Subject: Bedside cabinet for traditional bedrooms

Hello,

We sell bedroom furniture to people with older houses and high beds. They keep asking for a narrow wooden bedside cabinet in the colonial style, dark brown, with shaped edges and aged-looking fittings. It should have an open space for books, a drawer and a small cupboard with a door. We expect to sell 1,200 a year at a middle price.

It has to fit a gap 460 mm wide and stand no more than 370 mm out from the wall, everything included. The top should be 800 to 970 mm high. The mattress lies at about 540 mm, and the books should stand above it, within reach from the pillow. One person carries the cabinet upstairs assembled, so 18 kg at most.

The top must carry 15 kg, the book space and the cupboard 12 kg each, and the drawer 4 kg. Books are up to 210 mm tall, and a 320 mm bottle must stand in the cupboard.

The drawer should come out at least 180 mm without falling out, lift out for cleaning without tools, and need no more than 30 N to pull when loaded. The door should stay shut by itself, open with 25 N or less, and swing to at least 105 degrees, with something to end the swing before the hinges suffer.

These bedrooms are heated and dry in winter and damp in summer. Nothing may jam, split or show open gaps over the year. Some customers have small children, so there must be a way to secure the cabinet to a wall.

Our maker is a furniture factory that works in batches with a router and standard cutters. It does no metalwork of its own, and the budget stretches to one small dedicated tool, not several.

Please send us your proposal.

Regards,
Purchasing, bedroom furniture

## Design

**What the brief comes down to**

I round the loads up to 200 N on the top, 150 N each on the shelf and the cupboard floor, and 50 N in the drawer. Rough handling adds a 200 N tug on the drawer at its stop, 200 N down on the door knob, and 60 N forcing the open door past its end. The harder problem is the climate. I allow beech 1.7% of movement across the grain in a year, and that settles most joints.

**Design decisions**

1. **Books on top, drawer below them, cupboard at the bottom.** The shelf's upper face is at 594 mm, 54 mm above the mattress. With the drawer directly under the top, the books would drop by the drawer's 95 mm stage to 499 mm, below the mattress. Lifting them back would make the cabinet taller, heavier and easier to tip. My order gives 880 mm.

2. **A 376 mm case under a 418 mm top.** The inside is 336 mm wide and the sides are 290 mm deep. Sledge feet run from 70 mm in front of the sides to 5 mm behind them, 365 mm in all. The toes lengthen the base against tipping: at 35 mm, roughly 75 N down on the knob of a door opened square would tip the unstrapped cabinet, too little for a door people lean on. The 5 mm at the rear, which the top shares, leaves room for the wall-strap screws.

3. **Solid beech, 20 mm thick.** The edges on show are moulded, scrolled or rounded, and veneered board would show its core there. Boards of 16 mm would be pierced by the 16.5 mm dowel holes. Boards of 25 mm in sides, shelf and floor would add about 2.2 kg (0.6 m² × 5 mm × 720 kg/m³) and use up the mass allowance. Strength is ample, as beech breaks in bending at about 100 MPa:
   - The 22 mm top sees about 0.8 MPa (200 N × 336 mm / 4, over 267 × 22² / 6).
   - The shelf sees about 0.7 MPa (150 N × 336 mm / 4, over 285 × 20² / 6) and sags about 0.03 mm under 150 N (5FL³/384EI with E = 12 GPa).

4. **Let the case breathe from front to back.** Sides, shelf, floor and top all move in that direction, so shelf and floor can be glued into the sides. The feet run across that grain. Each is dowelled to its side only 32 mm either side of the middle, and the screws 82 mm out pass through slots. The sides' front edges then move about 1.2 mm each way (145 mm × 0.85%) and carry the door with them, while the base rail stays with the feet. The rail therefore stands 1.5 mm back, which leaves 2.5 mm behind the door's lip.

5. **A framed, lipped door.** A solid slab could swell 5.6 mm over its 331 mm body, nearly all of it towards the knob, where the gap is 2.5 mm. Two 64 mm stiles move 2.2 mm together. The panel floats in a groove with 2 mm of room a side, and four foam spacers centre it. The lip laps the case by 4 mm and hides the 2.5 mm gap; an inset door would show it.

6. **PTFE at the open drawer's four bearing points.** Fully out, 39 N of contents and a 13 N drawer hang 67 and 85 mm in front of the front glides' ends. The rear glides hold them down under the shelf, 75 mm behind those ends. That makes about 50 N at the rear and 102 N in front. At a friction of 0.15 the pull is 23 N. Beech on beech at about 0.3 would need 45 N and miss the target. Wooden runners 0.5 mm below the glides carry only the drawer's heel.

7. **A turn-button as the drawer stop.** It sits behind the drawer rail and catches the drawer back after 203 mm, with 78 mm of box still inside. A quarter turn of its tail, reached from the cupboard, frees the drawer.

8. **A magnetic catch and a sliding stay.** The 20 N catch sits close to the knob's distance from the hinges, so the door opens with about 21 N (20 × 335 / 323). The stay ends the swing at 120 degrees. Forcing the knob with 60 N puts about 300 N in its arm (60 × 323 / 64), which goes into the drawer rail and the door's upper rail. Whether the stay, the hinges and their 3 mm screws bear this is not shown yet: the suppliers' ratings must be checked against it and a door forced in a test before release.

9. **Two straps on the back rail.** An empty cabinet this shallow tips forward at about 35 N at the top (157 N × 198 mm / 880 mm). Heavier feet would not cure that within 18 kg, so it ships with straps for the wall.

10. **The one dedicated tool goes to the knobs.** Two per cabinet makes 2,400 a year, and a swirled rosette suits a zinc die casting from a subcontractor. The other metal fittings are catalogue parts.

**Making the pieces**

- **Sides, shelf, floor, top, door panel:** edge-glued blanks, cut on the router. Inside corners keep a cutter's radius, and the housings stop short of the front edge.
- **Rails:** planed strips, bored in a jig with two 8 mm dowels an end. The dowels of the top, back and drawer rails are staggered, so that each fits one way only.
- **Feet:** routed from board with the grain along the foot, then bored in a jig.
- **Door frame:** routed; one 6 mm groove plane serves both panel and tenons.
- **Drawer:** the front is routed from both faces; sides and back are grooved strips.
- **Back and drawer bottom:** sawn from 4 and 6 mm plywood.
- **Glides:** cut from PTFE angle, drilled and countersunk.
- **Finish:** show wood is stained and lacquered. Runners, drawer box and turn-button stay bare.

**Bought parts:** cranked hinges with fixed pins, stay, catch and strike, foam spacers, straps, 20 dowels, 47 screws and their washers.

**Order of assembly**

1. Fit a runner and a foot to each side.
2. Glue shelf, floor and rails into the left side and its foot, then close with the right side.
3. Screw the top on from below, through the two upper rails.
4. Sand and lacquer the case, then fit front glides, catch, stay track and hinges.
5. Stick the foam spacers into the stiles and glue the door frame round its loose, already stained panel. Lacquer it, then add knob and strike.
6. Glue the drawer round its bottom. Lacquer its front, then add knob and rear glides.
7. Screw on the door and the stay through the open back.
8. Slide in the drawer and fit the turn-button.
9. Screw on the back, then the straps.

**Check against the brief**

The model does not yet include the narrower cabinet called for below: it is still 418 mm wide.

| Target | Verdict |
|---|---|
| Width 460, depth 370 mm | Width met: 418 mm. Depth 365 mm, knobs and strap screws included, or 366.5 mm with the 1.5 mm straps turned up behind the top, met only against a bare wall: a skirting board over 5 mm thick (370 − 365) pushes the feet past the limit, so the buyer must be asked about skirtings before release |
| Height 800 to 970 mm | Met: 880 mm |
| Books above a 540 mm mattress | Met: they stand at 594 mm |
| 18 kg | Likely but not certain: about 16 kg, by estimate, and the spread in beech's density can use up the margin; cabinets from the first batch must be weighed |
| Loads on top, shelf, cupboard, drawer | Met by calculation: top and shelf as above; the cupboard floor has the shelf's span and thickness; the drawer bottom sees about 2.4 MPa (50 N × 304 mm / 4, over 265 × 6² / 6), and plywood breaks at 20 MPa or more |
| 210 mm books | Met: 238 mm under the rails |
| 320 mm bottle | Met: 354 mm under the stay's bracket |
| Drawer 180 mm, no fall, lifts out | Met: 203 mm, freed by hand; the turn-button must be turned back after cleaning |
| Drawer pull 30 N | 23 N calculated; to be tested |
| Door stays shut, 25 N, 105 degrees | 21 N, to be tested; 120 degrees with free room on the right, met; at best about 98 in a 460 mm gap between deeper furniture, missed: at 105 the knob needs 112 mm beside the hinge (323 × sin 15° + 29 × cos 15°) and has 74 (460 − 209 − 177). Before release the cabinet must become about 35 mm narrower ((112 − 74) / (1 + sin 15°) = 30, plus clearance), unless the buyer accepts 98 there. The stay's track would then run into the left side, so a shorter stay must be found, and door and drawer drawn anew with it. |
| No jamming, splits or open gaps over the year | To be tested in a climate room; the gaps cover the calculated movement: 2.2 mm in 2.5 at the door, 1.2 mm (70 × 1.7%) in 1.5 over the drawer. The door panel shrinks about 2 mm a side and sits 8 mm deep in its groove, so no gap opens there |
| Wall fixing | Provided; strength to be tested |
| Standard cutters, one dedicated tool | Met: the knob die |
| Middle price | Not costed; the factory and the knob caster must price it at 1,200 a year before release |

**Weak spots**

- The cabinet is tall for its width, about 2.1 to 1. Unstrapped, about 106 N down on the knob of a door opened square will tip it ((75 × 293 + 157 × 35) / 258, reckoned from the 75 N at 35 mm toes), so the 200 N of rough handling needs the straps. The straps run up behind the top, so it can lean a little before they draw tight. The 70 mm toes are also more to stub a foot on. Before release the unstrapped cabinet must pass the stability test of EN 14749.
- The 1.5 mm of headroom lets the drawer front drop about 4 mm at full travel (1.5 × 214 / 75).
- The knob's core pin, 3 mm thick and 20 mm long, is slender and will be a wearing part of the die.

design.py (build123d, millimetres) builds the pieces and their assembly, and ends with product, the parts list, where each made piece names the folder of its shop programs. Its other words: bodies: what moves as one, the first standing still; joins: how the copies of a body hold; joints: a tree, each at 0 in the pose drawn; holds_by: the pair that keeps a setting, or hand, or load; stops: copies that meet at the end of a range; loops: pins that close a linkage; order: each copy with the way it comes from, and how far; show: about six seconds of the product at work; along: threaded on before the wire is fixed; carries: the load of its use; yearly: how many are made in a year; spec: the ratings, loads, sizes and flows of such a product; tolerances: datums, sizes and fits that matter, by piece. Part 1 of 2:

FILE: design.py
"""Colonial bedside cabinet: an open bay, a lipped drawer and a panelled door, on sledge feet."""
from functools import cache
from math import acos, asin, degrees, sqrt

from build123d import *


# Case. The front edges lie at y = 0, and heights count from the floor. Wide boards are edge-glued from strips.
HEIGHT, INNER, BOARD = 880, 336, 20
DEPTH = 290
HALF = INNER / 2
FIT, PLAY, GAP, GLUE_ROOM = 0.2, 0.5, 1, 0.5  # in a glued joint, in a dry groove, between pieces, at a joint's floor
EDGE_R, EASE_R = 3, 1
TOP_W, TOP_T, TOP_FRONT, TOP_CLIP = 418, 22, 28, 14
REAR = DEPTH + 5  # rear end of top and feet
NOSE_R, COVE_R, COVE_INSET, COVE_LIFT = 8, 10, 4, 3.5
SIDE_TOP = HEIGHT - TOP_T
FOOT_H, FOOT_T = 70, 26
# Outlines run through corners (y, z, radius).
SCROLL = [(0, 598, 4), (33, 603, 28), (54, 648, 38), (128, 684, 84), (128, 794, 40),
          (82, 798, 4), (70, 814, 8), (46, 818, 12), (46, SIDE_TOP)]
TOE = [(-70, 0), (-70, 20, 25), (-63, 38, 40), (-60, 66, 10), (-11, 66, 6), (-7, FOOT_H, 4)]
SOLE = [(260, 0), (245, 10, 15), (45, 10, 15), (30, 0)]  # relief under the foot
SHELF_Z, SHELF_R = 574, 2
BACK_T, BACK_LAP = 4, 10
BACK_Y = DEPTH - BACK_T - GAP
TONGUE, TONGUE_R = 8, 7  # square tongues in stopped housings, and the radius at their ends
SHELF_TONGUE, FLOOR_TONGUE = 230, 116
RAIL_W, RAIL_H, TOP_RAIL_Y = 40, 26, 75
RAIL_Z, BACK_RAIL_Y = SIDE_TOP - RAIL_H / 2, BACK_Y - RAIL_W / 2
MID_Z = 489
MID_W = 55
BASE_Z, BASE_TOP, BASE_T = 16, 80, 24
BASE_Y = 1.5  # the rail stands back, so that the door's lip stays clear of it when the sides shrink on the feet
BASE_HOLLOWS = [(37, 52, 6.5), (59, 62, 3.5)]  # from, to, depth
BASE_BEAD_R = 6
FLOOR_Z, FLOOR_Y = BASE_TOP + GAP, 15

# Dowels and screws
DOWEL_D, DOWEL_L = 8, 32
DOWEL_DEPTH = DOWEL_L / 2 + GLUE_ROOM
SMALL_SCREW, LONG_SCREW, TOP_SCREW, FOOT_SCREW, KNOB_SCREW = (3, 16), (3.5, 30), (4, 40), (4, 50), (4, 30)
PILOT = {3: 2.1, 3.5: 2.5, 4: 2.8}
CLEAR = {3: 3.4, 3.5: 4, 4: 4.5}
PAN_HEAD = {3: 2.4, 4: 3.1}
PILOT_DEPTH, TOP_PILOT_DEPTH, FOOT_PILOT_DEPTH, RAIL_PILOT_DEPTH = 16, 19, 31, 35
WASHER_D, WASHER_BORE, WASHER_T, WAVE_T = 9, 4.3, 0.8, 0.5
COUNTERBORE_D, RAIL_SEAT, FOOT_SEAT = 12, 5, 50
WIDE_HOLE, FOOT_SLOT, FOOT_SLOT_W = 5.5, 2, 5  # these let the wood swell and shrink past a screw
RAIL_DOWELS, MID_DOWELS = [(-10, 0), (10, -3)], [(-16, 1), (12, -1)]  # staggered, so that a rail fits one way only
BASE_DOWELS = [(15, 27), (15, 55)]
TOE_DOWELS = [(BASE_Y + y, z) for y, z in BASE_DOWELS]  # the same dowels, in the feet
FOOT_DOWELS = [DEPTH / 2 + s * 32 for s in (-1, 1)]
FOOT_SCREWS = [DEPTH / 2 + s * 82 for s in (-1, 1)]
SIDE_DOWELS = [(rail_y + y, RAIL_Z + z) for rail_y in (TOP_RAIL_Y, BACK_RAIL_Y) for y, z in RAIL_DOWELS]
SIDE_DOWELS += [(MID_W / 2 + y, MID_Z + z) for y, z in MID_DOWELS]
TOP_SCREWS, BACK_SCREWS = (-120, 120), (-140, 0, 140)
BACK_ROWS = (FLOOR_Z + BOARD / 2, SHELF_Z + BOARD / 2, RAIL_Z)

# Anti-tip straps on the back rail. They hang down as packed; in use they are turned up and screwed to the wall
STRAPS, STRAP_W, STRAP_T, STRAP_L, STRAP_EYES = (-90, 90), 20, 1.5, 100, 80

# Drawer front and door: each laps the case, and its face stands LIP in front of it.
FRONT_W, LIP = 344, 8
INSET, LAP = BOARD - LIP, (FRONT_W - INNER) / 2
DOOR_GAP, RELIEF, HEADROOM = 2.5, 1, 1.5  # round the door, behind its lip, and over the drawer's glides
DRAWER_REBATE, DOOR_REBATE = 7, LAP + DOOR_GAP
FACE = Plane.XZ.offset(LIP)
DRAWER_H = 81
MID_TOP = MID_Z + BOARD / 2
DRAWER_Z = (MID_TOP + SHELF_Z) / 2
BEAD_W, BEAD_DEPTH, BEAD_FLOOR_R = 7, 4.5, 3  # the round-bottomed hollow about the field
BEAD_END = [(121, 19.5), (126, 12, 12), (139, 0, 12), (126, -12, 12), (121, -19.5)]  # one end of the moulded field

# Drawer box, runners, glides and stop
GLIDE_W, GLIDE_T, GLIDE_L, GLIDE_SUNK = 15, 3, 50, 0.5  # screw heads and wood lie GLIDE_SUNK under the sliding faces
BOX_W, BOX_L, BOX_T, BOX_BACK_T = INNER - 2 * (GLIDE_T + GAP), 281, 12, 15
BOX_Z, BOX_BACK_Y = MID_TOP + GLIDE_T, BOX_L - BOX_BACK_T
BOX_H, BOX_BACK_H = [SHELF_Z - HEADROOM - under - BOX_Z for under in (GLIDE_SUNK, GLIDE_T)]
GLIDE_HOLE, FRONT_GLIDE_Y, REAR_GLIDE_Y, NOTCH_R = GLIDE_T + BOX_T / 2, EDGE_R + GLIDE_L / 2, BOX_L - GLIDE_L / 2, 5
FRONT_GLIDE_HOLE, REAR_GLIDE_HOLE = ((GLIDE_T, 0, GLIDE_HOLE), (-1, 0, 0)), ((GLIDE_HOLE, 0, 0), (0, 0, 1))  # mouth and way
DADO, DADO_DEPTH, BOTTOM_T, BOTTOM_Z = 6, 5, 6, 8
BOTTOM_GROOVE = BOTTOM_T + PLAY
BOX_INNER = BOX_W - 2 * BOX_T
BOX_SPAN = BOX_INNER + 2 * (DADO_DEPTH - GLUE_ROOM)
DADOS = (INSET - DADO, BOX_BACK_Y)
RUNNER_T, RUNNER_HOLES, RUNNER_SLOT = 15, (32, 192), 4
RUNNER_Y, RUNNER_Z = MID_W + GAP, BOX_Z - GLIDE_SUNK - BOARD / 2  # just under the glides, so that only the drawer's heel rides on wood
STOP_W, STOP_T, STOP_TIP, STOP_TAIL, WAVE_ROOM = 18, 8, 19.5, 33, 0.7
STOP_TURN = round(90 + degrees(asin((BOX_Z + BOTTOM_Z - MID_Z - STOP_W / 2) / (STOP_TAIL - STOP_W / 2))), 1)
TRAVEL = BOX_BACK_Y - MID_W - STOP_T

# Door; heights count from its lower edge.
DOOR_Z, DOOR_H, STILE = 76, 407, 64
SIGHT_X, SHOULDER_Z, ARCH_X, ARCH_RISE = FRONT_W / 2 - STILE, 328, 104, 29
MOULDING = [(13, 1.5, 0), (5, 6, 4), (0, BOARD, 2)]  # steps: back from the opening, depth, radius of the edge
MITRE = MOULDING[0][0]
MITRE_R = 5  # the cutter rounds the root of the mitre
GROOVE_Y, GROOVE_W, GROOVE_DEPTH, PANEL_ROOM = 2, 6, 10, 2
TENON, MORTISE_R = 18, 40
TENON_X = SIGHT_X + MITRE + TENON
TENON_EDGES = (STILE - GROOVE_DEPTH, SHOULDER_Z + GROOVE_DEPTH)
FIELD_MARGIN, FIELD_H, FIELD_R = 34, 5, 4
SPACER_FREE, SPACER_L, SPACER_Z, SPACER_POCKET = 8, 40, (135, 257), 3.5
SPACER_X, SPACER_T = SIGHT_X + GROOVE_DEPTH + SPACER_POCKET, SPACER_POCKET + PANEL_ROOM + FIT

# Three-knuckle hinges with cranked leaves, for a lipped door
HINGE_X, HINGE_Y, HINGE_END = 177, -5, 60
HINGE_Z = (DOOR_Z + HINGE_END, DOOR_Z + DOOR_H - HINGE_END)
BARREL_D, HINGE_L = 9, 65
LEAF_T, KNUCKLE_L, PIN_D, PIN_PLAY = 2.5, 39, 4, 0.1
# Bead, neck and ball: corners (r, z, radius)
FINIAL = [(3.5, 0), (BARREL_D / 2, 0.4, 0.7), (BARREL_D / 2, 1.8, 0.7), (1.8, 2.2, 0.5), (3.5, 4, 2), (3.5, 7.5, 2.2), (0, 7.5)]
LEAF_R, CURL, NECK, LEAF_HOLES, LEAF_END = 4, 290, 8, (-24, 24), 12
LEAF_SCREWS = [z + hole for z in HINGE_Z for hole in LEAF_HOLES]
CASE_SCREW_Y, DOOR_SCREW_X, RECESS, RECESS_L, RECESS_R = 18, 146, 4, 80, 7
LEAF_Y, BEND_R = (BARREL_D - LEAF_T) / 2, 1.5 * LEAF_T  # on the strip's middle line
CASE_CRANK = HALF - LEAF_T / 2 - HINGE_X
DOOR_CRANK, DOOR_WRAP = CASE_CRANK - LEAF_T - GAP, INSET + LEAF_T / 2 - HINGE_Y
CASE_LEAF = [(0, LEAF_Y), (CASE_CRANK, LEAF_Y), (CASE_CRANK, CASE_SCREW_Y + LEAF_END - HINGE_Y)]
DOOR_LEAF = [(0, LEAF_Y), (DOOR_CRANK, LEAF_Y), (DOOR_CRANK, DOOR_WRAP), (DOOR_SCREW_X - LEAF_END - HINGE_X, DOOR_WRAP)]
CASE_HOLE, DOOR_HOLE = (HALF - LEAF_T, CASE_SCREW_Y), (DOOR_SCREW_X, INSET + LEAF_T)

# Door stay: an arm on the door, whose stud runs in a track under the drawer rail and meets its end at SWING
SWING, STAY_L, STAY_W, STAY_T, STUD_HOLE, STUD_HEAD_D = 120, 220, 14, 2, 5, 9
STAY_X, STAY_Y, TRACK_Y = 82, 23, MID_W / 2
TRACK_H, TRACK_SLOT, TRACK_FLANGE, TRACK_HOLES = 5, 176, 15, (-150, -75, 0)  # holes count from the slot's end
BRACKET_W, BRACKET_H, BRACKET_HOLES = 44, 16, (-15, 15)
TRACK_Z = MID_Z - BOARD / 2 - TRACK_H
ARM_Z = TRACK_Z - GAP - STAY_T / 2
BRACKET_Z = ARM_Z - (STAY_T + BRACKET_H) / 2
PIVOTS = [Vector(STAY_X - HINGE_X, STAY_Y - HINGE_Y).rotate(Axis.Z, angle) + (HINGE_X, HINGE_Y) for angle in (0, SWING)]
STUD_SHUT, STUD_OPEN = [p.X - sqrt(STAY_L ** 2 - (TRACK_Y - p.Y) ** 2) for p in PIVOTS]
ARM_ANGLE = degrees(asin((STAY_Y - TRACK_Y) / STAY_L))

# Knobs and catch
KNOB_X, KNOB_Z = -(FRONT_W - STILE + MITRE) / 2, 333
KNOB_D, KNOB_T, BOSS_D, BOSS_H, STEM_L = 37, 3.5, 9.5, 3.5, 19
PETALS, SCALLOP, SCALLOP_R = 8, 0.7, 4
SWIRL_X, SWIRL_R, SWIRL_END = 24, 27, 50
FLUTES = [(11, 1.4), (17, 0.9), (17, 0.9)]  # start angle and depth of each flute; all petals alike
FLUTE = [(-0.25, 0), (0.25, 0), (1.1, 2), (-1.1, 2)]
STEM_D, CORE_D, CORE_DEPTH, DRAFT = 10, 3, 20, 0.025
TAP_DRILL, TAP_DEPTH, DRILL_DEPTH = 3.3, 11, 14
CATCH_Y, CATCH_Z, CATCH_HOLES, CATCH_SLOT = 24, 385, (-16, 16), 5
CATCH_BODY, CATCH_FLANGE, POLE_X, POLE_T, POLE_H, POLE_PITCH = (16, 16, 24), (3, 16, 46), 10, 1.5, 20, 8
STRIKE_X, STRIKE_W, STRIKE_H, STRIKE_T, STRIKE_HOLES = -156, 18, 40, 2, (-14, 14)

X, Y, Z = Vector(1, 0, 0), Vector(0, 1, 0), Vector(0, 0, 1)
STANDING = (Align.CENTER, Align.CENTER, Align.MIN)
UPWARD = (Align.CENTER, Align.MIN)


def outline(corners):
    """A face through corners (u, v) or (u, v, radius)."""
    with BuildSketch() as sketch:
        Polygon(*[c[:2] for c in corners], align=None)
        for u, v, radius in [c for c in corners if len(c) == 3]:
            fillet(sketch.vertices().sort_by_distance((u, v, 0))[0], radius)
    return sketch.face()


def symmetric(right):
    """An outline from the corners of its right half."""
    return outline(right + [(-c[0], *c[1:]) for c in reversed(right)])


def bore(points, along, d, depth):
    """Holes in the part that is being built."""
    with Locations(*[Plane(p, z_dir=along) for p in points]):
        Cylinder(d / 2, depth, align=STANDING, mode=Mode.SUBTRACT)


def countersink(points, along, screw_d, depth, sunk=0):
    """Clearance holes for countersunk wood screws."""
    bore(points, along, CLEAR[screw_d], depth)
    with Locations(*[Plane(p, z_dir=along) for p in points]):
        Cone(screw_d + sunk, screw_d / 2, screw_d / 2 + sunk, align=STANDING, mode=Mode.SUBTRACT)


# ---- Case

def top_outline():
    x = TOP_W / 2
    return symmetric([(x - TOP_CLIP, TOP_FRONT), (x, TOP_FRONT + TOP_CLIP), (x, REAR)])


def make_top():
    with BuildSketch() as waste:  # a bullnose under a cove
        Rectangle(NOSE_R, TOP_T, align=Align.MIN)
        with Locations((NOSE_R, NOSE_R)):
            Circle(NOSE_R, mode=Mode.SUBTRACT)
        with Locations((COVE_INSET, TOP_T + COVE_LIFT)):
            Circle(COVE_R)
    with BuildPart() as top:
        extrude(top_outline(), TOP_T, dir=Z)
        for edge in top_outline().edges().sort_by(Axis.Y)[:-1]:
            inward = Z.cross(edge % 0.5)
            with BuildSketch(Plane(edge @ 0.5, x_dir=inward, z_dir=inward.cross(Z))):
                add(waste.sketch)
            extrude(amount=edge.length / 2 + TOP_T, both=True, mode=Mode.SUBTRACT)
        bore([(x, y, 0) for x in TOP_SCREWS for y in (TOP_RAIL_Y, BACK_RAIL_Y)], Z, PILOT[4], TOP_PILOT_DEPTH)
    return top.part


def side_outline():
    return outline([(0, FOOT_H), *SCROLL, (DEPTH, SIDE_TOP), (DEPTH, FOOT_H)])


def housings():
    with BuildSketch(Plane.YZ) as sketch:
        for z, length in ((SHELF_Z + TONGUE / 2, SHELF_TONGUE), (FLOOR_Z + BOARD - TONGUE / 2 + FIT, FLOOR_TONGUE)):
            with Locations((DEPTH / 2, z)):
                SlotCenterToCenter(length + 2 * TONGUE_R, TONGUE)
    return sketch.sketch


def side(hand):
    """hand is 1 for the right side and -1 for the left; the inner face lies at x = 0."""
    with BuildPart() as part:
        extrude(Plane.YZ * side_outline(), BOARD, dir=hand * X)
        rim = part.faces().filter_by(Axis.X).edges()
        fillet([e for e in rim if FOOT_H < round(e.center().Z) < SIDE_TOP and e.center().Y < BACK_Y], EDGE_R)
        extrude(housings(), TONGUE + GLUE_ROOM, dir=hand * X, mode=Mode.SUBTRACT)
        with Locations((0, DEPTH, 0)):  # rebate for the back
            Box(2 * BACK_LAP, 2 * (DEPTH - BACK_Y), HEIGHT, align=STANDING, mode=Mode.SUBTRACT)
        bore([(0, y, z) for y, z in SIDE_DOWELS], hand * X, DOWEL_D, DOWEL_DEPTH)
        bore([(0, RUNNER_Y + y, RUNNER_Z) for y in RUNNER_HOLES], hand * X, PILOT[3.5], PILOT_DEPTH)
        bore([(0, FRONT_GLIDE_Y, MID_TOP + GLIDE_HOLE)], hand * X, PILOT[3], PILOT_DEPTH)
        bore([(hand * BOARD / 2, y, FOOT_H) for y in FOOT_DOWELS], Z, DOWEL_D, DOWEL_DEPTH)
        bore([(hand * BOARD / 2, y, FOOT_H) for y in FOOT_SCREWS], Z, PILOT[4], FOOT_PILOT_DEPTH)
    return part.part


def make_left_side():
    with BuildPart() as part:
        add(side(-1))
        bore([(0, CATCH_Y, CATCH_Z + z) for z in CATCH_HOLES], -X, PILOT[3], PILOT_DEPTH)
    return part.part


def make_right_side():
    with BuildPart() as part:
        add(side(1))
        bore([(0, CASE_SCREW_Y, z) for z in LEAF_SCREWS], X, PILOT[3], PILOT_DEPTH)
    return part.part


def foot_outline():
    return outline([*TOE, (REAR, FOOT_H, 5), (REAR, 0), *SOLE])


def sledge_foot(hand):
    with BuildPart() as foot:
        extrude(Plane.YZ * foot_outline(), FOOT_T, dir=hand * X)
        rim = foot.faces().filter_by(Axis.X).edges()
        fillet([e for e in rim if e.center().Z > BASE_Z or e.center().Y < 0], EDGE_R)
        bore([(0, y, z) for y, z in TOE_DOWELS], hand * X, DOWEL_D, DOWEL_DEPTH)
        bore([(hand * BOARD / 2, y, FOOT_H) for y in FOOT_DOWELS], -Z, DOWEL_D, DOWEL_DEPTH)
        screws = [(hand * BOARD / 2, y, 0) for y in FOOT_SCREWS]
        with BuildSketch(), Locations(screws):
            SlotCenterToCenter(FOOT_SLOT, FOOT_SLOT_W, rotation=90)
        extrude(amount=FOOT_H, mode=Mode.SUBTRACT)
        bore(screws, Z, COUNTERBORE_D, FOOT_SEAT)
    return foot.part


def make_left_foot():
    return sledge_foot(-1)


def make_right_foot():
    return sledge_foot(1)


def board_outline(front, tongue):
    near, far = (DEPTH - tongue) / 2, (DEPTH + tongue) / 2
    return symmetric([(HALF, front), (HALF, near, TONGUE_R), (HALF + TONGUE, near),
                      (HALF + TONGUE, far), (HALF, far, TONGUE_R), (HALF, BACK_Y)])


def housed_board(front, tongue):
    """A board between the sides, with a barefaced tongue at each end."""
    with BuildPart() as board:
        with BuildSketch(), Locations((0, front)):
            Rectangle(INNER, BACK_Y - front, align=UPWARD)
        extrude(amount=BOARD)
        extrude(board_outline(front, tongue), TONGUE - FIT, dir=Z)
        bore([(x, BACK_Y, BOARD / 2) for x in BACK_SCREWS], -Y, PILOT[3], PILOT_DEPTH)
    return board.part


def make_shelf():
    with BuildPart() as shelf:
        add(housed_board(0, SHELF_TONGUE))
        fillet(shelf.edges().group_by(Axis.Y)[0].sort_by(Axis.Z)[-1], SHELF_R)
    return shelf.part


def make_cupboard_floor():
    return housed_board(FLOOR_Y, FLOOR_TONGUE)


def rail(width, height, dowels, screw_hole=None):
    """A planed strip, dowelled at both ends; with screw_hole, the top is screwed on through it."""
    with BuildPart() as part:
        with BuildSketch(Plane.YZ):
            RectangleRounded(width, height, EASE_R)
        extrude(amount=HALF, both=True)
        for hand in (-1, 1):
            bore([(hand * HALF, y, z) for y, z in dowels], -hand * X, DOWEL_D, DOWEL_DEPTH)
        if screw_hole:
            screws = [(x, 0, -height / 2) for x in TOP_SCREWS]
            bore(screws, Z, screw_hole, height)
            bore(screws, Z, COUNTERBORE_D, RAIL_SEAT)
    return part.part


def make_top_rail():
    return rail(RAIL_W, RAIL_H, RAIL_DOWELS, CLEAR[4])


def make_back_rail():
    with BuildPart() as part:
        add(rail(RAIL_W, RAIL_H, RAIL_DOWELS, WIDE_HOLE))
        bore([(x, RAIL_W / 2, 0) for x in BACK_SCREWS], -Y, PILOT[3], PILOT_DEPTH)
        bore([(x, RAIL_W / 2, 0) for x in STRAPS], -Y, PILOT[4], RAIL_PILOT_DEPTH)
    return part.part


def make_drawer_rail():
    with BuildPart() as part:
        add(rail(MID_W, BOARD, MID_DOWELS))
        bore([(0, MID_W / 2, 0)], -Y, PILOT[4], RAIL_PILOT_DEPTH)
        bore([(STUD_OPEN + x, TRACK_FLANGE, -BOARD / 2) for x in TRACK_HOLES], Z, PILOT[3], PILOT_DEPTH)
    return part.part


def make_base_rail():
    with BuildPart() as part:
        with BuildSketch(Plane.YZ) as section:
            with Locations((0, BASE_Z)):
                Rectangle(BASE_T, BASE_TOP - BASE_Z, align=Align.MIN)
            for low, high, depth in BASE_HOLLOWS:
                with Locations((0, low)):
                    Rectangle(depth, high - low, align=Align.MIN, mode=Mode.SUBTRACT)
            fillet(section.vertices().group_by(Axis.X)[0].sort_by(Axis.Y)[:2], BASE_BEAD_R)
            fillet(section.vertices().group_by(Axis.X)[0].sort_by(Axis.Y)[2:-1], EDGE_R)
        extrude(amount=HALF, both=True)
        for hand in (-1, 1):
            bore([(hand * HALF, y, z) for y, z in BASE_DOWELS], -hand * X, DOWEL_D, DOWEL_DEPTH)
    return part.part


def make_back():
    with BuildPart() as back:
        with BuildSketch(Plane.XZ), Locations((0, FLOOR_Z)):
            Rectangle(INNER + 2 * (BACK_LAP - GLUE_ROOM), SIDE_TOP - GLUE_ROOM - FLOOR_Z, align=UPWARD)
        extrude(amount=-BACK_T)
        countersink([(x, BACK_T, z) for x in BACK_SCREWS for z in BACK_ROWS], -Y, 3, BACK_T)
        bore([(x, BACK_T, RAIL_Z) for x in STRAPS], -Y, CLEAR[4], BACK_T)
    return back.part

def make_runner():  # the rear screw sits in a slot, so that the side can move
    d = LONG_SCREW[0]
    with BuildPart() as runner:
        with BuildSketch(Plane.XZ):
            RectangleRounded(BOARD, RUNNER_T, EASE_R, align=UPWARD)
        extrude(amount=RUNNER_Y - BOX_L)
        with BuildSketch(), Locations((0, RUNNER_HOLES[1])):
            SlotCenterToCenter(RUNNER_SLOT, CLEAR[d], rotation=90)
        extrude(amount=RUNNER_T, mode=Mode.SUBTRACT)
        chamfer(runner.faces().sort_by(Axis.Z)[-1].inner_wires()[0].edges(), d - CLEAR[d] / 2)
        countersink([(0, RUNNER_HOLES[0], RUNNER_T)], -Z, d, RUNNER_T)
    return runner.part


# ---- Drawer

def lipped_front(height, rebate, relief=0):
    """The slab of the drawer front or the door: a rounded lip, and a part that enters the case."""
    with BuildPart() as slab:
        with BuildSketch(FACE):
            Rectangle(FRONT_W, height, align=UPWARD)
        extrude(amount=relief - LIP)
        fillet(slab.edges().group_by(Axis.Y)[0], EDGE_R)
        with BuildSketch(FACE), Locations((0, height / 2)):
            Rectangle(FRONT_W - 2 * rebate, height - 2 * rebate)
        extrude(amount=-BOARD)
    return slab.part


def drawer_field():
    return symmetric(BEAD_END)

def make_drawer_front():
    with BuildPart() as front:
        with Locations((0, 0, -DRAWER_H / 2)):
            add(lipped_front(DRAWER_H, DRAWER_REBATE))
        with BuildSketch(FACE):
            add(drawer_field())
            offset(amount=BEAD_W)
            add(drawer_field(), mode=Mode.SUBTRACT)
        extrude(amount=-BEAD_DEPTH, mode=Mode.SUBTRACT)
        rim, _, floor = front.edges(Select.LAST).group_by(Axis.Y)
        fillet(floor, BEAD_FLOOR_R)
        fillet(rim, EASE_R)
        with BuildSketch():  # locked rebates for the sides
            Rectangle(FRONT_W, INSET, align=UPWARD)
            Rectangle(BOX_INNER, INSET, align=UPWARD, mode=Mode.SUBTRACT)
            with Locations((0, INSET - DADO + FIT)):
                Rectangle(BOX_SPAN, DADO, align=UPWARD, mode=Mode.SUBTRACT)
        extrude(amount=DRAWER_H, both=True, mode=Mode.SUBTRACT)
        with Locations((0, INSET, BOX_Z + BOTTOM_Z - DRAWER_Z)):  # groove for the bottom
            Box(FRONT_W, 2 * DADO, BOTTOM_GROOVE, align=STANDING, mode=Mode.SUBTRACT)
        bore([(0, INSET, 0)], -Y, CLEAR[4], BOARD)
    return front.part


def drawer_side(hand):
    with BuildPart() as part:
        with BuildSketch(Plane.XZ), Locations((hand * BOX_T / 2, 0)):
            RectangleRounded(BOX_T, BOX_H, EASE_R, align=UPWARD)
        extrude(amount=-BOX_L)
        with Locations([(0, y + DADO / 2, 0) for y in DADOS]):
            Box(2 * DADO_DEPTH, DADO, BOX_H, align=STANDING, mode=Mode.SUBTRACT)
        with Locations((0, BOX_L / 2, BOTTOM_Z)):
            Box(2 * DADO_DEPTH, BOX_L, BOTTOM_GROOVE, align=STANDING, mode=Mode.SUBTRACT)
        with BuildSketch(Plane.YZ), Locations((REAR_GLIDE_Y, BOX_BACK_H + NOTCH_R)):  # notch for the rear glide
            SlotCenterToCenter(GLIDE_L, 2 * NOTCH_R)
        extrude(amount=hand * BOX_T, mode=Mode.SUBTRACT)
        bore([(hand * BOX_T / 2, REAR_GLIDE_Y, BOX_BACK_H)], -Z, PILOT[3], PILOT_DEPTH)
    return part.part


def make_left_drawer_side():
    return drawer_side(-1)


def make_right_drawer_side():
    return drawer_side(1)


def make_drawer_back():
    with BuildPart() as part:
        with BuildSketch():
            Rectangle(BOX_INNER, BOX_BACK_T, align=UPWARD)
            Rectangle(BOX_SPAN, DADO - FIT, align=UPWARD)
        extrude(amount=BOX_BACK_H)
        with Locations((0, 0, BOTTOM_Z)):
            Box(BOX_W, 2 * DADO, BOTTOM_GROOVE, align=STANDING, mode=Mode.SUBTRACT)
    return part.part


def make_drawer_bottom():
    with BuildPart() as part:
        Box(BOX_SPAN, BOX_BACK_Y - INSET + 2 * (DADO - PLAY), BOTTOM_T, align=STANDING)
    return part.part


def glide(hole, along):
    """A length of PTFE angle: one leg takes the weight of the drawer, the other guides it sideways."""
    with BuildPart() as part:
        with BuildSketch(Plane.XZ):
            Rectangle(GLIDE_W, GLIDE_T, align=Align.MIN)
            Rectangle(GLIDE_T, GLIDE_W, align=Align.MIN)
        extrude(amount=GLIDE_L / 2, both=True)
        countersink([hole], along, 3, GLIDE_T, GLIDE_SUNK)
    return part.part


def make_front_glide():  # in a lower corner of the drawer's opening
    return glide(*FRONT_GLIDE_HOLE)


def make_rear_glide():  # on an upper corner of the drawer, where it bears under the shelf when the drawer is out
    return glide(*REAR_GLIDE_HOLE)


def make_drawer_stop():
    """A turn-button behind the drawer rail. Its tip catches the drawer back; a quarter turn of its tail, from the cupboard, frees the drawer."""
    with BuildPart() as stop:
        with BuildSketch(Plane.XZ), Locations((0, (STOP_TIP - STOP_TAIL) / 2)):
            SlotOverall(STOP_TIP + STOP_TAIL, STOP_W, rotation=90)
        extrude(amount=-STOP_T)
        bore([(0, 0, 0)], Y, CLEAR[4], STOP_T)
    return stop.part


# ---- Door

def opening(grow=0):
    """The arched opening of the door frame, larger by grow all round."""
    with BuildSketch() as sketch:
        with BuildLine():
            Polyline((-ARCH_X, SHOULDER_Z), (-SIGHT_X, SHOULDER_Z), (-SIGHT_X, STILE),
                     (SIGHT_X, STILE), (SIGHT_X, SHOULDER_Z), (ARCH_X, SHOULDER_Z))
            left = TangentArc((-ARCH_X, SHOULDER_Z), (-ARCH_X / 2, SHOULDER_Z + ARCH_RISE / 2), tangent=(1, 0))
            right = TangentArc((ARCH_X, SHOULDER_Z), (ARCH_X / 2, SHOULDER_Z + ARCH_RISE / 2), tangent=(-1, 0))
            ThreePointArc(left @ 1, (0, SHOULDER_Z + ARCH_RISE), right @ 1)
        make_face()
        if grow:
            offset(amount=grow, kind=Kind.INTERSECTION)
    return sketch.face()


@cache
def door_frame():
    """Stiles and rails as one, with their moulding and the panel's groove."""
    with BuildPart() as frame:
        add(lipped_front(DOOR_H, DOOR_REBATE, RELIEF))
        for grow, depth, radius in MOULDING:
            extrude(FACE * opening(grow), depth, dir=Y, mode=Mode.SUBTRACT)
            if radius:
                fillet(frame.edges(Select.LAST).group_by(Axis.Y)[0], radius)
        extrude(Plane.XZ.offset(-GROOVE_Y) * opening(GROOVE_DEPTH), GROOVE_W, dir=Y, mode=Mode.SUBTRACT)
    return frame.part


def between_stiles():
    """The rails' shoulders, mitred across the moulding."""
    x = SIGHT_X + MITRE
    return symmetric([(x, 0), (x, STILE - MITRE, MITRE_R), (SIGHT_X, STILE),
                      (SIGHT_X, SHOULDER_Z), (x, SHOULDER_Z + MITRE, MITRE_R), (x, DOOR_H)])


def stile(hand):
    with BuildPart() as part:
        add(door_frame())
        split(bisect_by=Plane.YZ, keep=Keep.TOP if hand > 0 else Keep.BOTTOM)
        extrude(FACE * between_stiles(), BOARD, dir=Y, mode=Mode.SUBTRACT)
        with BuildSketch(FACE):  # the moulding's first step runs through
            Rectangle(2 * (SIGHT_X + MITRE), DOOR_H, align=UPWARD)
        extrude(amount=-MOULDING[0][1], mode=Mode.SUBTRACT)
        x = hand * (TENON_X + GLUE_ROOM - MORTISE_R)
        with BuildSketch(Plane.XZ.offset(-GROOVE_Y)):  # open mortises, which run out into the groove
            for end, edge in zip((0, DOOR_H), TENON_EDGES):
                SlotCenterPoint((x, end), (x, edge), 2 * MORTISE_R)
            with Locations([(hand * (SPACER_X - MORTISE_R), z) for z in SPACER_Z]):  # pockets for the panel's spacers
                SlotCenterToCenter(SPACER_L, 2 * MORTISE_R, rotation=90)
        extrude(amount=-GROOVE_W, mode=Mode.SUBTRACT)
    return part.part


def hinge_recesses():
    with BuildSketch(Plane.XZ.offset(RECESS)) as sketch:
        with Locations([(HINGE_X + DOOR_CRANK - BEND_R, z - DOOR_Z) for z in HINGE_Z]):
            RectangleRounded(BOARD, RECESS_L, RECESS_R, align=(Align.MIN, Align.CENTER))
    return sketch.sketch


def make_hinge_stile():
    with BuildPart() as part:
        add(stile(1))
        extrude(hinge_recesses(), BOARD, dir=Y, mode=Mode.SUBTRACT)
        bore([(DOOR_SCREW_X, INSET, z - DOOR_Z) for z in LEAF_SCREWS], -Y, PILOT[3], PILOT_DEPTH)
    return part.part


def make_knob_stile():
    with BuildPart() as part:
        add(stile(-1))
        bore([(KNOB_X, INSET, KNOB_Z - DOOR_Z)], -Y, CLEAR[4], BOARD)
        bore([(STRIKE_X, INSET, CATCH_Z + z - DOOR_Z) for z in STRIKE_HOLES], -Y, PILOT[3], PILOT_DEPTH)
    return part.part


def door_rail(keep):
    with BuildPart() as part:
        extrude(FACE * between_stiles(), BOARD, dir=Y)
        with BuildSketch(Plane.XZ.offset(-GROOVE_Y - FIT / 2)):  # tenons
            for end, edge in zip((0, DOOR_H), TENON_EDGES):
                with Locations((0, (end + edge) / 2)):
                    Rectangle(2 * TENON_X, abs(end - edge))
        extrude(amount=FIT - GROOVE_W)
        add(door_frame(), mode=Mode.INTERSECT)
        split(bisect_by=Plane.XY.offset(DOOR_H / 2), keep=keep)
    return part.part


def make_arched_rail():
    with BuildPart() as part:
        add(door_rail(Keep.TOP))
        bore([(STAY_X + x, INSET, BRACKET_Z - DOOR_Z) for x in BRACKET_HOLES], -Y, PILOT[3], PILOT_DEPTH)
    return part.part


def make_lower_rail():
    return door_rail(Keep.BOTTOM)


def panel_outline():  # stands on the groove's floor, with room above and at the sides
    with BuildSketch() as sketch:
        with Locations((0, -PANEL_ROOM / 2)):
            add(opening(GROOVE_DEPTH - PANEL_ROOM / 2))
        Rectangle(2 * (SIGHT_X + GROOVE_DEPTH - PANEL_ROOM), DOOR_H, align=UPWARD, mode=Mode.INTERSECT)
    return sketch.face()


def make_door_panel():
    with BuildPart() as panel:
        extrude(Plane.XZ * panel_outline(), GROOVE_W - FIT, dir=Y)
        extrude(Plane.XZ * opening(-FIELD_MARGIN), FIELD_H, dir=-Y)
        fillet(panel.edges().group_by(Axis.Y)[0], FIELD_R)
    return panel.part


# ---- Knobs

@cache
def knob_casting():
    """A rosette of swirled, fluted petals round a boss, on a tapered and cored stem."""
    r, face = KNOB_D / 2, STEM_L + KNOB_T
    section = [(0, CORE_DEPTH), (CORE_D / 2 - DRAFT * CORE_DEPTH, CORE_DEPTH, 0.8), (CORE_D / 2, 0), (STEM_D / 2, 0),
               (STEM_D / 2 + DRAFT * STEM_L, STEM_L, 1), (r, STEM_L), (r - 0.2, face, 1.5),
               (BOSS_D / 2, face), (BOSS_D / 2 - 1, face + BOSS_H, 4), (0, face + BOSS_H)]
    with BuildPart() as petal:
        for k, (start, depth) in enumerate(FLUTES):
            centre = (X * SWIRL_X).rotate(Axis.Z, k * 360 / PETALS / len(FLUTES))
            outward = centre.normalized().rotate(Axis.Z, -start)
            with BuildSketch(Plane(centre, outward, outward.cross(Z))), Locations((-SWIRL_R, face - depth)):
                Polygon(*FLUTE, align=None)
            revolve(axis=Axis(centre, -Z), revolution_arc=SWIRL_END - start)
    with BuildPart() as knob:
        revolve(Plane.XZ * outline(section), Axis.Z)
        at_rim = degrees(acos((r ** 2 + SWIRL_X ** 2 - SWIRL_R ** 2) / (2 * r * SWIRL_X)))
        with PolarLocations(0, PETALS, 180 / PETALS - at_rim):
            add(petal.part, mode=Mode.SUBTRACT)
        with Locations((0, 0, STEM_L)), PolarLocations(r + SCALLOP_R - SCALLOP, PETALS, 180 / PETALS):
            Cone(SCALLOP_R, SCALLOP_R + 0.5, KNOB_T, align=STANDING, mode=Mode.SUBTRACT)
    return knob.part


def make_knob():
    with BuildPart() as knob:
        add(knob_casting())
        bore([(0, 0, 0)], Z, TAP_DRILL, DRILL_DEPTH)
        bore([(0, 0, 0)], Z, KNOB_SCREW[0], TAP_DEPTH)  # M4, the standard thread of furniture knobs
    return knob.part


# ---- Bought parts; the screws' cross recesses are left out

def make_wood_screw(d, length):
    section = [(0, 0), (d, 0), (d / 2, -d / 2), (d / 2, 1.2 * d - length), (0.1, -length), (0, -length)]
    with BuildPart() as screw:
        revolve(Plane.XZ * outline(section), Axis.Z)
    return screw.part


def make_pan_screw(d, length, pointed=True):
    tip = [(d / 2, 1.2 * d - length), (0.1, -length)] if pointed else [(d / 2, -length)]
    section = [(0, PAN_HEAD[d]), (d, PAN_HEAD[d], 1.8), (d, 0), (d / 2, 0), *tip, (0, -length)]
    with BuildPart() as screw:
        revolve(Plane.XZ * outline(section), Axis.Z)
    return screw.part


def make_washer(thickness=WASHER_T):
    with BuildPart() as washer:
        Cylinder(WASHER_D / 2, thickness, align=STANDING)
        Hole(WASHER_BORE / 2)
    return washer.part


def make_dowel():  # its flutes grip the hole and carry the glue; drawn plain, between their crests and roots
    with BuildPart() as dowel:
        Cylinder((DOWEL_D - FIT / 2) / 2, DOWEL_L)
        chamfer(dowel.edges().filter_by(GeomType.CIRCLE), 1)
    return dowel.part


def make_catch():  # housing, two pole plates, and a flange with slots to set it against the strike
    with BuildPart() as catch:
        for size in (CATCH_BODY, CATCH_FLANGE):
            Box(*size, align=(Align.MIN, Align.CENTER, Align.CENTER))
        with Locations((POLE_X, 0, 0)), GridLocations(POLE_PITCH, 0, 2, 1):
            Box(POLE_T, CATCH_Y - INSET - STRIKE_T, POLE_H, align=(Align.CENTER, Align.MAX, Align.CENTER))
        with BuildSketch(Plane.YZ), Locations([(0, z) for z in CATCH_HOLES]):
            SlotCenterToCenter(CATCH_SLOT, CLEAR[3])
        extrude(amount=CATCH_FLANGE[0], mode=Mode.SUBTRACT)
    return catch.part


def make_strike():
    with BuildPart() as strike:
        with BuildSketch(Plane.XZ):
            RectangleRounded(STRIKE_W, STRIKE_H, STRIKE_T)
        extrude(amount=-STRIKE_T)
        countersink([(0, STRIKE_T, z) for z in STRIKE_HOLES], -Y, 3, STRIKE_T)
    return strike.part


def leaf(middle_line, hole, along):
    """A cranked strip, curled into a barrel about z."""
    with BuildPart() as part:
        with BuildSketch():
            with BuildLine():
                CenterArc((0, 0), LEAF_Y, 90 - CURL, CURL)
                FilletPolyline(*middle_line, radius=BEND_R)
            trace(line_width=LEAF_T)
        extrude(amount=HINGE_L / 2, both=True)
        end = part.faces().sort_by_distance((*middle_line[-1], 0))[0]
        fillet(end.edges().sort_by(SortBy.LENGTH)[:2], LEAF_R)
        countersink([(hole[0] - HINGE_X, hole[1] - HINGE_Y, z) for z in LEAF_HOLES], along, 3, LEAF_T)
    return part.part


def make_case_hinge_leaf():  # with the two outer knuckles, the pin and its finials
    with BuildPart() as part:
        add(leaf(CASE_LEAF, CASE_HOLE, X))
        Box(2 * BOARD, 2 * NECK, KNUCKLE_L + PIN_PLAY, mode=Mode.SUBTRACT)
        Cylinder(PIN_D / 2, HINGE_L)
        with BuildSketch(Plane.XZ):
            with Locations((0, HINGE_L / 2)):
                add(outline([(0, 0), *FINIAL]))
            mirror(about=Plane.XZ)
        revolve(axis=Axis.Z)
    return part.part


def make_door_hinge_leaf():  # with the long middle knuckle
    with BuildPart() as part:
        add(leaf(DOOR_LEAF, DOOR_HOLE, -Y))
        with Locations([(0, 0, s * KNUCKLE_L) for s in (-1, 1)]):
            Box(2 * BOARD, 2 * NECK, KNUCKLE_L, mode=Mode.SUBTRACT)
        Cylinder((PIN_D + PIN_PLAY) / 2, HINGE_L, mode=Mode.SUBTRACT)
    return part.part


def make_stay_track():  # a flanged channel with closed ends; the stud enters its slot by a keyhole
    with BuildPart() as track:
        with BuildSketch(), Locations((-TRACK_SLOT / 2, 0)):
            SlotCenterToCenter(TRACK_SLOT, STAY_W)
        extrude(amount=TRACK_H)
        with BuildSketch(Plane.XY.offset(TRACK_H)), Locations((-TRACK_SLOT / 2, TRACK_FLANGE / 2)):
            RectangleRounded(TRACK_SLOT + STAY_W, TRACK_FLANGE + STAY_W, LEAF_R)
        extrude(amount=-STAY_T)
        for z, width in ((0, STUD_HOLE), (STAY_T, STUD_HEAD_D + GAP)):
            with BuildSketch(Plane.XY.offset(z)), Locations((-TRACK_SLOT / 2, 0)):
                SlotCenterToCenter(TRACK_SLOT, width)
            extrude(amount=TRACK_H, mode=Mode.SUBTRACT)
        bore([(-TRACK_SLOT, 0, 0)], Z, STUD_HEAD_D + GAP, TRACK_H)
        countersink([(x, TRACK_FLANGE, TRACK_H - STAY_T) for x in TRACK_HOLES], Z, 3, STAY_T)
    return track.part


def make_stay_arm():  # one headed stud turns in the bracket, the other hangs in the track
    with BuildPart() as arm:
        with BuildSketch(), Locations((-STAY_L / 2, 0)):
            SlotCenterToCenter(STAY_L, STAY_W)
        extrude(amount=STAY_T / 2, both=True)
        for place, room in ((facing(-Z, 0, 0, -STAY_T / 2), PIN_PLAY), (facing(Z, -STAY_L, 0, STAY_T / 2), GAP)):
            with Locations(place):
                Cylinder((STUD_HOLE - PIN_PLAY) / 2, STAY_T + room, align=STANDING)
                with Locations((0, 0, STAY_T + room)):
                    Cylinder(STUD_HEAD_D / 2, STAY_T, align=STANDING)
    return arm.part


def make_stay_bracket():
    with BuildPart() as bracket:
        with BuildSketch(Plane.XZ):
            RectangleRounded(BRACKET_W, BRACKET_H, LEAF_R)
        extrude(amount=-STAY_T)
        with BuildSketch(Plane.XY.offset(BRACKET_H / 2)):
            Rectangle(STAY_W, STAY_Y - INSET, align=UPWARD)
            with Locations((0, STAY_Y - INSET)):
                Circle(STAY_W / 2)
                Circle(STUD_HOLE / 2, mode=Mode.SUBTRACT)
        extrude(amount=-STAY_T)
        countersink([(x, STAY_T, 0) for x in BRACKET_HOLES], -Y, 3, STAY_T)
    return bracket.part


def make_panel_spacer():  # centres and grips the panel; drawn as fitted, squeezed by 30%
    with BuildPart() as spacer:
        Box(SPACER_T, GROOVE_W, SPACER_L)
    return spacer.part


def make_wall_strap():
    with BuildPart() as strap:
        with BuildSketch(Plane.XZ), Locations((0, -STRAP_EYES / 2)):
            RectangleRounded(STRAP_W, STRAP_L, EDGE_R)
        extrude(amount=-STRAP_T)
        bore([(0, 0, 0), (0, 0, -STRAP_EYES)], Y, CLEAR[4], STRAP_T)
    return strap.part


def facing(way, x, y, z):
    """The place of a screw, washer, dowel or knob whose head looks that way."""
    return Plane((x, y, z), z_dir=way).location


def copies(name, first, last):
    return [f"{name}-{n}" for n in range(first, last + 1)]


def put(names, way, travel):
    return {"put": names, "from": list(way), "travel": travel}


if __name__ == "__main__":
    runner, knob, dowel, washer, wave_washer = make_runner(), make_knob(), make_dowel(), make_washer(), make_washer(WAVE_T)
    case_leaf, door_leaf = make_case_hinge_leaf(), make_door_hinge_leaf()
    front_glide, rear_glide, spacer, strap = make_front_glide(), make_rear_glide(), make_panel_spacer(), make_wall_strap()
    small_screw, long_screw, catch_screw = make_wood_screw(*SMALL_SCREW), make_wood_screw(*LONG_SCREW), make_pan_screw(*SMALL_SCREW)
    top_screw, foot_screw, knob_screw = make_pan_screw(*TOP_SCREW), make_pan_screw(*FOOT_SCREW), make_pan_screw(*KNOB_SCREW, False)
    hands, side_x = (-1, 1), HALF + BOARD / 2
    knobs = [(0, DRAWER_Z), (KNOB_X, KNOB_Z)]
    foot_seats = [facing(-Z, s * side_x, y, FOOT_SEAT) for s in hands for y in FOOT_SCREWS]

    top_seats = [facing(-Z, x, y, SIDE_TOP - RAIL_H + RAIL_SEAT) for y in (TOP_RAIL_Y, BACK_RAIL_Y) for x in TOP_SCREWS]
    knob_seats = [facing(Y, x, INSET, z) for x, z in knobs]
    stop_seat = facing(Y, 0, MID_W + STOP_T, MID_Z)
    strap_seats = [facing(Y, x, BACK_Y + BACK_T + STRAP_T, RAIL_Z) for x in STRAPS]
    on_washer = Pos(0, 0, WASHER_T)
    assembly = Compound(children=[
        Pos(-HALF, 0, 0) * make_left_side(),  # Left side-1
        Pos(HALF, 0, 0) * make_right_side(),  # Right side-1
        Pos(-HALF, 0, 0) * make_left_foot(),  # Left foot-1
        Pos(HALF, 0, 0) * make_right_foot(),  # Right foot-1

        Pos(0, 0, SIDE_TOP) * make_top(),  # Top-1
        Pos(0, 0, SHELF_Z) * make_shelf(),  # Shelf-1
        Location((0, 0, FLOOR_Z + BOARD), (0, 180, 0)) * make_cupboard_floor(),  # Cupboard floor-1
        Pos(0, TOP_RAIL_Y, RAIL_Z) * make_top_rail(),  # Top rail-1
        Pos(0, BACK_RAIL_Y, RAIL_Z) * make_back_rail(),  # Back rail-1
        Pos(0, MID_W / 2, MID_Z) * make_drawer_rail(),  # Drawer rail-1
        Pos(0, BASE_Y, 0) * make_base_rail(),  # Base rail-1
        Pos(0, BACK_Y, 0) * make_back(),  # Back-1
        *[Location((s * HALF, RUNNER_Y, RUNNER_Z), (0, -s * 90, 0)) * runner for s in hands],  # Runner
        *[Plane((s * HALF, FRONT_GLIDE_Y, MID_TOP), -s * X, Z).location * front_glide for s in hands],  # Front glide
        *[Plane((s * (HALF - GAP), REAR_GLIDE_Y, SHELF_Z - HEADROOM), -s * X, -Z).location * rear_glide for s in hands],  # Rear glide
        *[Pos(x, BACK_Y + BACK_T, RAIL_Z) * strap for x in STRAPS],  # Wall strap
        Pos(0, 0, DRAWER_Z) * make_drawer_front(),  # Drawer front-1
        Pos(-BOX_INNER / 2, 0, BOX_Z) * make_left_drawer_side(),  # Left drawer side-1
        Pos(BOX_INNER / 2, 0, BOX_Z) * make_right_drawer_side(),  # Right drawer side-1
        Pos(0, BOX_BACK_Y, BOX_Z) * make_drawer_back(),  # Drawer back-1
        Pos(0, (INSET + BOX_BACK_Y) / 2, BOX_Z + BOTTOM_Z) * make_drawer_bottom(),  # Drawer bottom-1
        Pos(0, MID_W, MID_Z) * make_drawer_stop(),  # Drawer stop-1
        Pos(0, 0, DOOR_Z) * make_hinge_stile(),  # Hinge stile-1
        Pos(0, 0, DOOR_Z) * make_knob_stile(),  # Knob stile-1
        Pos(0, 0, DOOR_Z) * make_arched_rail(),  # Arched rail-1
        Pos(0, 0, DOOR_Z) * make_lower_rail(),  # Lower rail-1
        Pos(0, GROOVE_Y + FIT / 2, DOOR_Z) * make_door_panel(),  # Door panel-1
        *[Pos(s * (SPACER_X - SPACER_T / 2), GROOVE_Y + GROOVE_W / 2, DOOR_Z + z) * spacer for s in hands for z in SPACER_Z],  # Panel spacer
        *[Pos(HINGE_X, HINGE_Y, z) * case_leaf for z in HINGE_Z],  # Case hinge leaf
        *[Pos(HINGE_X, HINGE_Y, z) * door_leaf for z in HINGE_Z],  # Door hinge leaf
        Pos(STUD_OPEN, TRACK_Y, TRACK_Z) * make_stay_track(),  # Stay track-1
        Location((STAY_X, STAY_Y, ARM_Z), (0, 0, ARM_ANGLE)) * make_stay_arm(),  # Stay arm-1
        Pos(STAY_X, INSET, BRACKET_Z) * make_stay_bracket(),  # Stay bracket-1
        *[facing(-Y, x, -LIP, z) * knob for x, z in knobs],  # Knob
        Pos(-HALF, CATCH_Y, CATCH_Z) * make_catch(),  # Magnetic catch-1
        Pos(STRIKE_X, INSET, CATCH_Z) * make_strike(),  # Strike-1
        *[facing(X, s * HALF, y, z) * dowel for s in hands for y, z in SIDE_DOWELS + TOE_DOWELS],  # Dowel
        *[Pos(s * side_x, y, FOOT_H) * dowel for s in hands for y in FOOT_DOWELS],  # Dowel
        *[seat * washer for seat in [*foot_seats, *top_seats, *knob_seats, stop_seat, *strap_seats]],  # Washer
        *[seat * on_washer * foot_screw for seat in foot_seats],  # Foot screw
        *[seat * on_washer * top_screw for seat in top_seats],  # Top screw
        *[seat * on_washer * wave_washer for seat in [*knob_seats, stop_seat]],  # Wave washer
        *[seat * Pos(0, 0, WASHER_T + WAVE_T) * knob_screw for seat in knob_seats],  # Knob screw
        *[facing(-s * X, s * (HALF - RUNNER_T), RUNNER_Y + y, RUNNER_Z) * long_screw for s in hands for y in RUNNER_HOLES],  # Runner screw
        *[facing(-s * X, s * (HALF - GLIDE_T + GLIDE_SUNK), FRONT_GLIDE_Y, MID_TOP + GLIDE_HOLE) * small_screw for s in hands],  # Glide screw
        *[facing(Z, s * (BOX_W - BOX_T) / 2, REAR_GLIDE_Y, BOX_Z + BOX_H) * small_screw for s in hands],  # Glide screw
        *[facing(Y, x, BACK_Y + BACK_T, z) * small_screw for x in BACK_SCREWS for z in BACK_ROWS],  # Back screw
        *[facing(-X, *CASE_HOLE, z) * small_screw for z in LEAF_SCREWS],  # Hinge screw
        *[facing(Y, *DOOR_HOLE, z) * small_screw for z in LEAF_SCREWS],  # Hinge screw
        *[facing(X, CATCH_FLANGE[0] - HALF, CATCH_Y, CATCH_Z + z) * catch_screw for z in CATCH_HOLES],  # Catch screw
        *[facing(Y, STRIKE_X, INSET + STRIKE_T, CATCH_Z + z) * small_screw for z in STRIKE_HOLES],  # Strike screw
        *[facing(-Z, STUD_OPEN + x, TRACK_Y + TRACK_FLANGE, TRACK_Z + TRACK_H - STAY_T) * small_screw for x in TRACK_HOLES],  # Stay screw
        *[facing(Y, STAY_X + x, INSET + STAY_T, BRACKET_Z) * small_screw for x in BRACKET_HOLES],  # Stay screw
        stop_seat * Pos(0, 0, WASHER_T + WAVE_ROOM) * top_screw,  # Stop screw-1
        *[seat * on_washer * top_screw for seat in strap_seats],  # Strap screw
    ])

STAINED = ["Left side", "Right side", "Left foot", "Right foot", "Top", "Shelf", "Cupboard floor", "Top rail", "Back rail", "Drawer rail",
           "Base rail", "Drawer front", "Hinge stile", "Knob stile", "Arched rail", "Lower rail", "Door panel"]
STAIN, ANTIQUE = "#6a3810 stained beech", "#3f392f blackened steel"
MADE = [(STAINED, "beech", STAIN), (["Back"], "plywood", STAIN),
        (["Runner", "Left drawer side", "Right drawer side", "Drawer back", "Drawer stop"], "beech", "beech"),  # left bare
        (["Drawer bottom"], "plywood", "plywood"), (["Front glide", "Rear glide"], "PTFE", "white plastic"),
        (["Knob"], "zinc", "#42423a paint")]  # an antique finish, darkened and lacquered
HANDS = {"Left": -1, "Right": 1}
# The two pieces that each pair of dowels joins
DOWELLED = [(f"{rail_name} rail-1", f"{hand} {host}-1") for hand in HANDS
            for rail_name, host in (("Top", "side"), ("Back", "side"), ("Drawer", "side"), ("Base", "foot"))]
DOWELLED += [(f"{hand} foot-1", f"{hand} side-1") for hand in HANDS]


def side_steps(hand, n, inward):
    """A side takes its runner and its foot."""
    return [{"put": [f"{hand} side-1"]},
            put([f"Runner-{n}"], inward, 30), put(copies("Runner screw", 2 * n - 1, 2 * n), inward, 40),
            put(copies("Dowel", 2 * n + 15, 2 * n + 16), -Z, 30), put([f"{hand} foot-1"], -Z, 30),
            put(copies("Washer", 2 * n - 1, 2 * n), -Z, 60), put(copies("Foot screw", 2 * n - 1, 2 * n), -Z, 120)]


def knob_steps(n):
    return [put([f"Knob-{n}"], -Y, 20), put([f"Washer-{n + 8}"], Y, 20), put([f"Wave washer-{n}"], Y, 20), put([f"Knob screw-{n}"], Y, 40)]


def wood_limits(datums, faces, place, dowels=()):
    """Points on the datums, on faces that keep their place within plus or minus, and in dowel holes."""
    return {"datums": datums, "features": [*[{"at": at, "place": place} for at in faces],
                                           *[{"at": at, "size": "H13", "position": 0.2} for at in dowels]]}


def cross_piece_limits(y, top, dowels=()):
    """All that lies between the sides has the same length over its shoulders."""
    shoulders = [(s * HALF, y, top - 2) for s in (-1, 1)]
    return wood_limits([shoulders[0], (0, y, top)], shoulders, 0.3, [(s * (HALF - DOWEL_D), *at) for s in (-1, 1) for at in dowels])


TOLERANCES = {
    "Top rail": cross_piece_limits(0, RAIL_H / 2, RAIL_DOWELS), "Back rail": cross_piece_limits(0, RAIL_H / 2, RAIL_DOWELS),
    "Drawer rail": cross_piece_limits(0, BOARD / 2, MID_DOWELS), "Base rail": cross_piece_limits(BASE_T / 2, BASE_TOP, BASE_DOWELS),
    "Shelf": cross_piece_limits(DEPTH / 2, BOARD), "Cupboard floor": cross_piece_limits(DEPTH / 2, BOARD),
    "Drawer back": wood_limits([], [(s * BOX_INNER / 2, BOX_T, BOX_BACK_H / 2) for s in (-1, 1)], 0.2),
    "Door panel": wood_limits([], [(SIGHT_X, y, DOOR_H / 2) for y in (0, GROOVE_W - FIT)], 0.05),
    **{f"{end} glide": {"features": [{"at": at, "place": 0.15} for at in ((GLIDE_T, GLIDE_W, GLIDE_HOLE), (GLIDE_HOLE, GLIDE_W, GLIDE_T))]}
       for end in ("Front", "Rear")},
}
for name, s in HANDS.items():
    joint = (s * BOARD / 2, DEPTH / 2, FOOT_H)
    TOLERANCES[f"{name} side"] = wood_limits([(0, DEPTH / 2, KNOB_Z), joint, (s * BOARD / 2, 0, KNOB_Z)], [(s * TONGUE / 2, DEPTH / 2, SHELF_Z)],
                                             0.2, [(s * DOWEL_D, *at) for at in SIDE_DOWELS])
    TOLERANCES[f"{name} foot"] = wood_limits([joint, (0, DEPTH / 2, FOOT_H / 2)], [joint], 0.2, [(s * DOWEL_D, *at) for at in TOE_DOWELS])
    edges = [(s * BOX_T / 2, FRONT_GLIDE_Y, 0), (s * BOX_T / 2, REAR_GLIDE_Y - GLIDE_W, BOX_BACK_H)]
    TOLERANCES[f"{name} drawer side"] = wood_limits(edges[:1], edges, 0.15)
for name, s in (("Knob", -1), ("Hinge", 1)):
    TOLERANCES[f"{name} stile"] = wood_limits([], [(s * (TENON_X - 2), y, STILE / 2) for y in (GROOVE_Y, GROOVE_Y + GROOVE_W)], 0.05)
for name, z in (("Lower", STILE / 2), ("Arched", DOOR_H - STILE / 2)):
    TOLERANCES[f"{name} rail"] = wood_limits([], [(TENON_X - 2, y, z) for y in (GROOVE_Y + FIT / 2, GROOVE_Y + GROOVE_W - FIT / 2)], 0.05)

product = {
    "name": "Wooden bedside cabinet",
    "yearly": 1200,
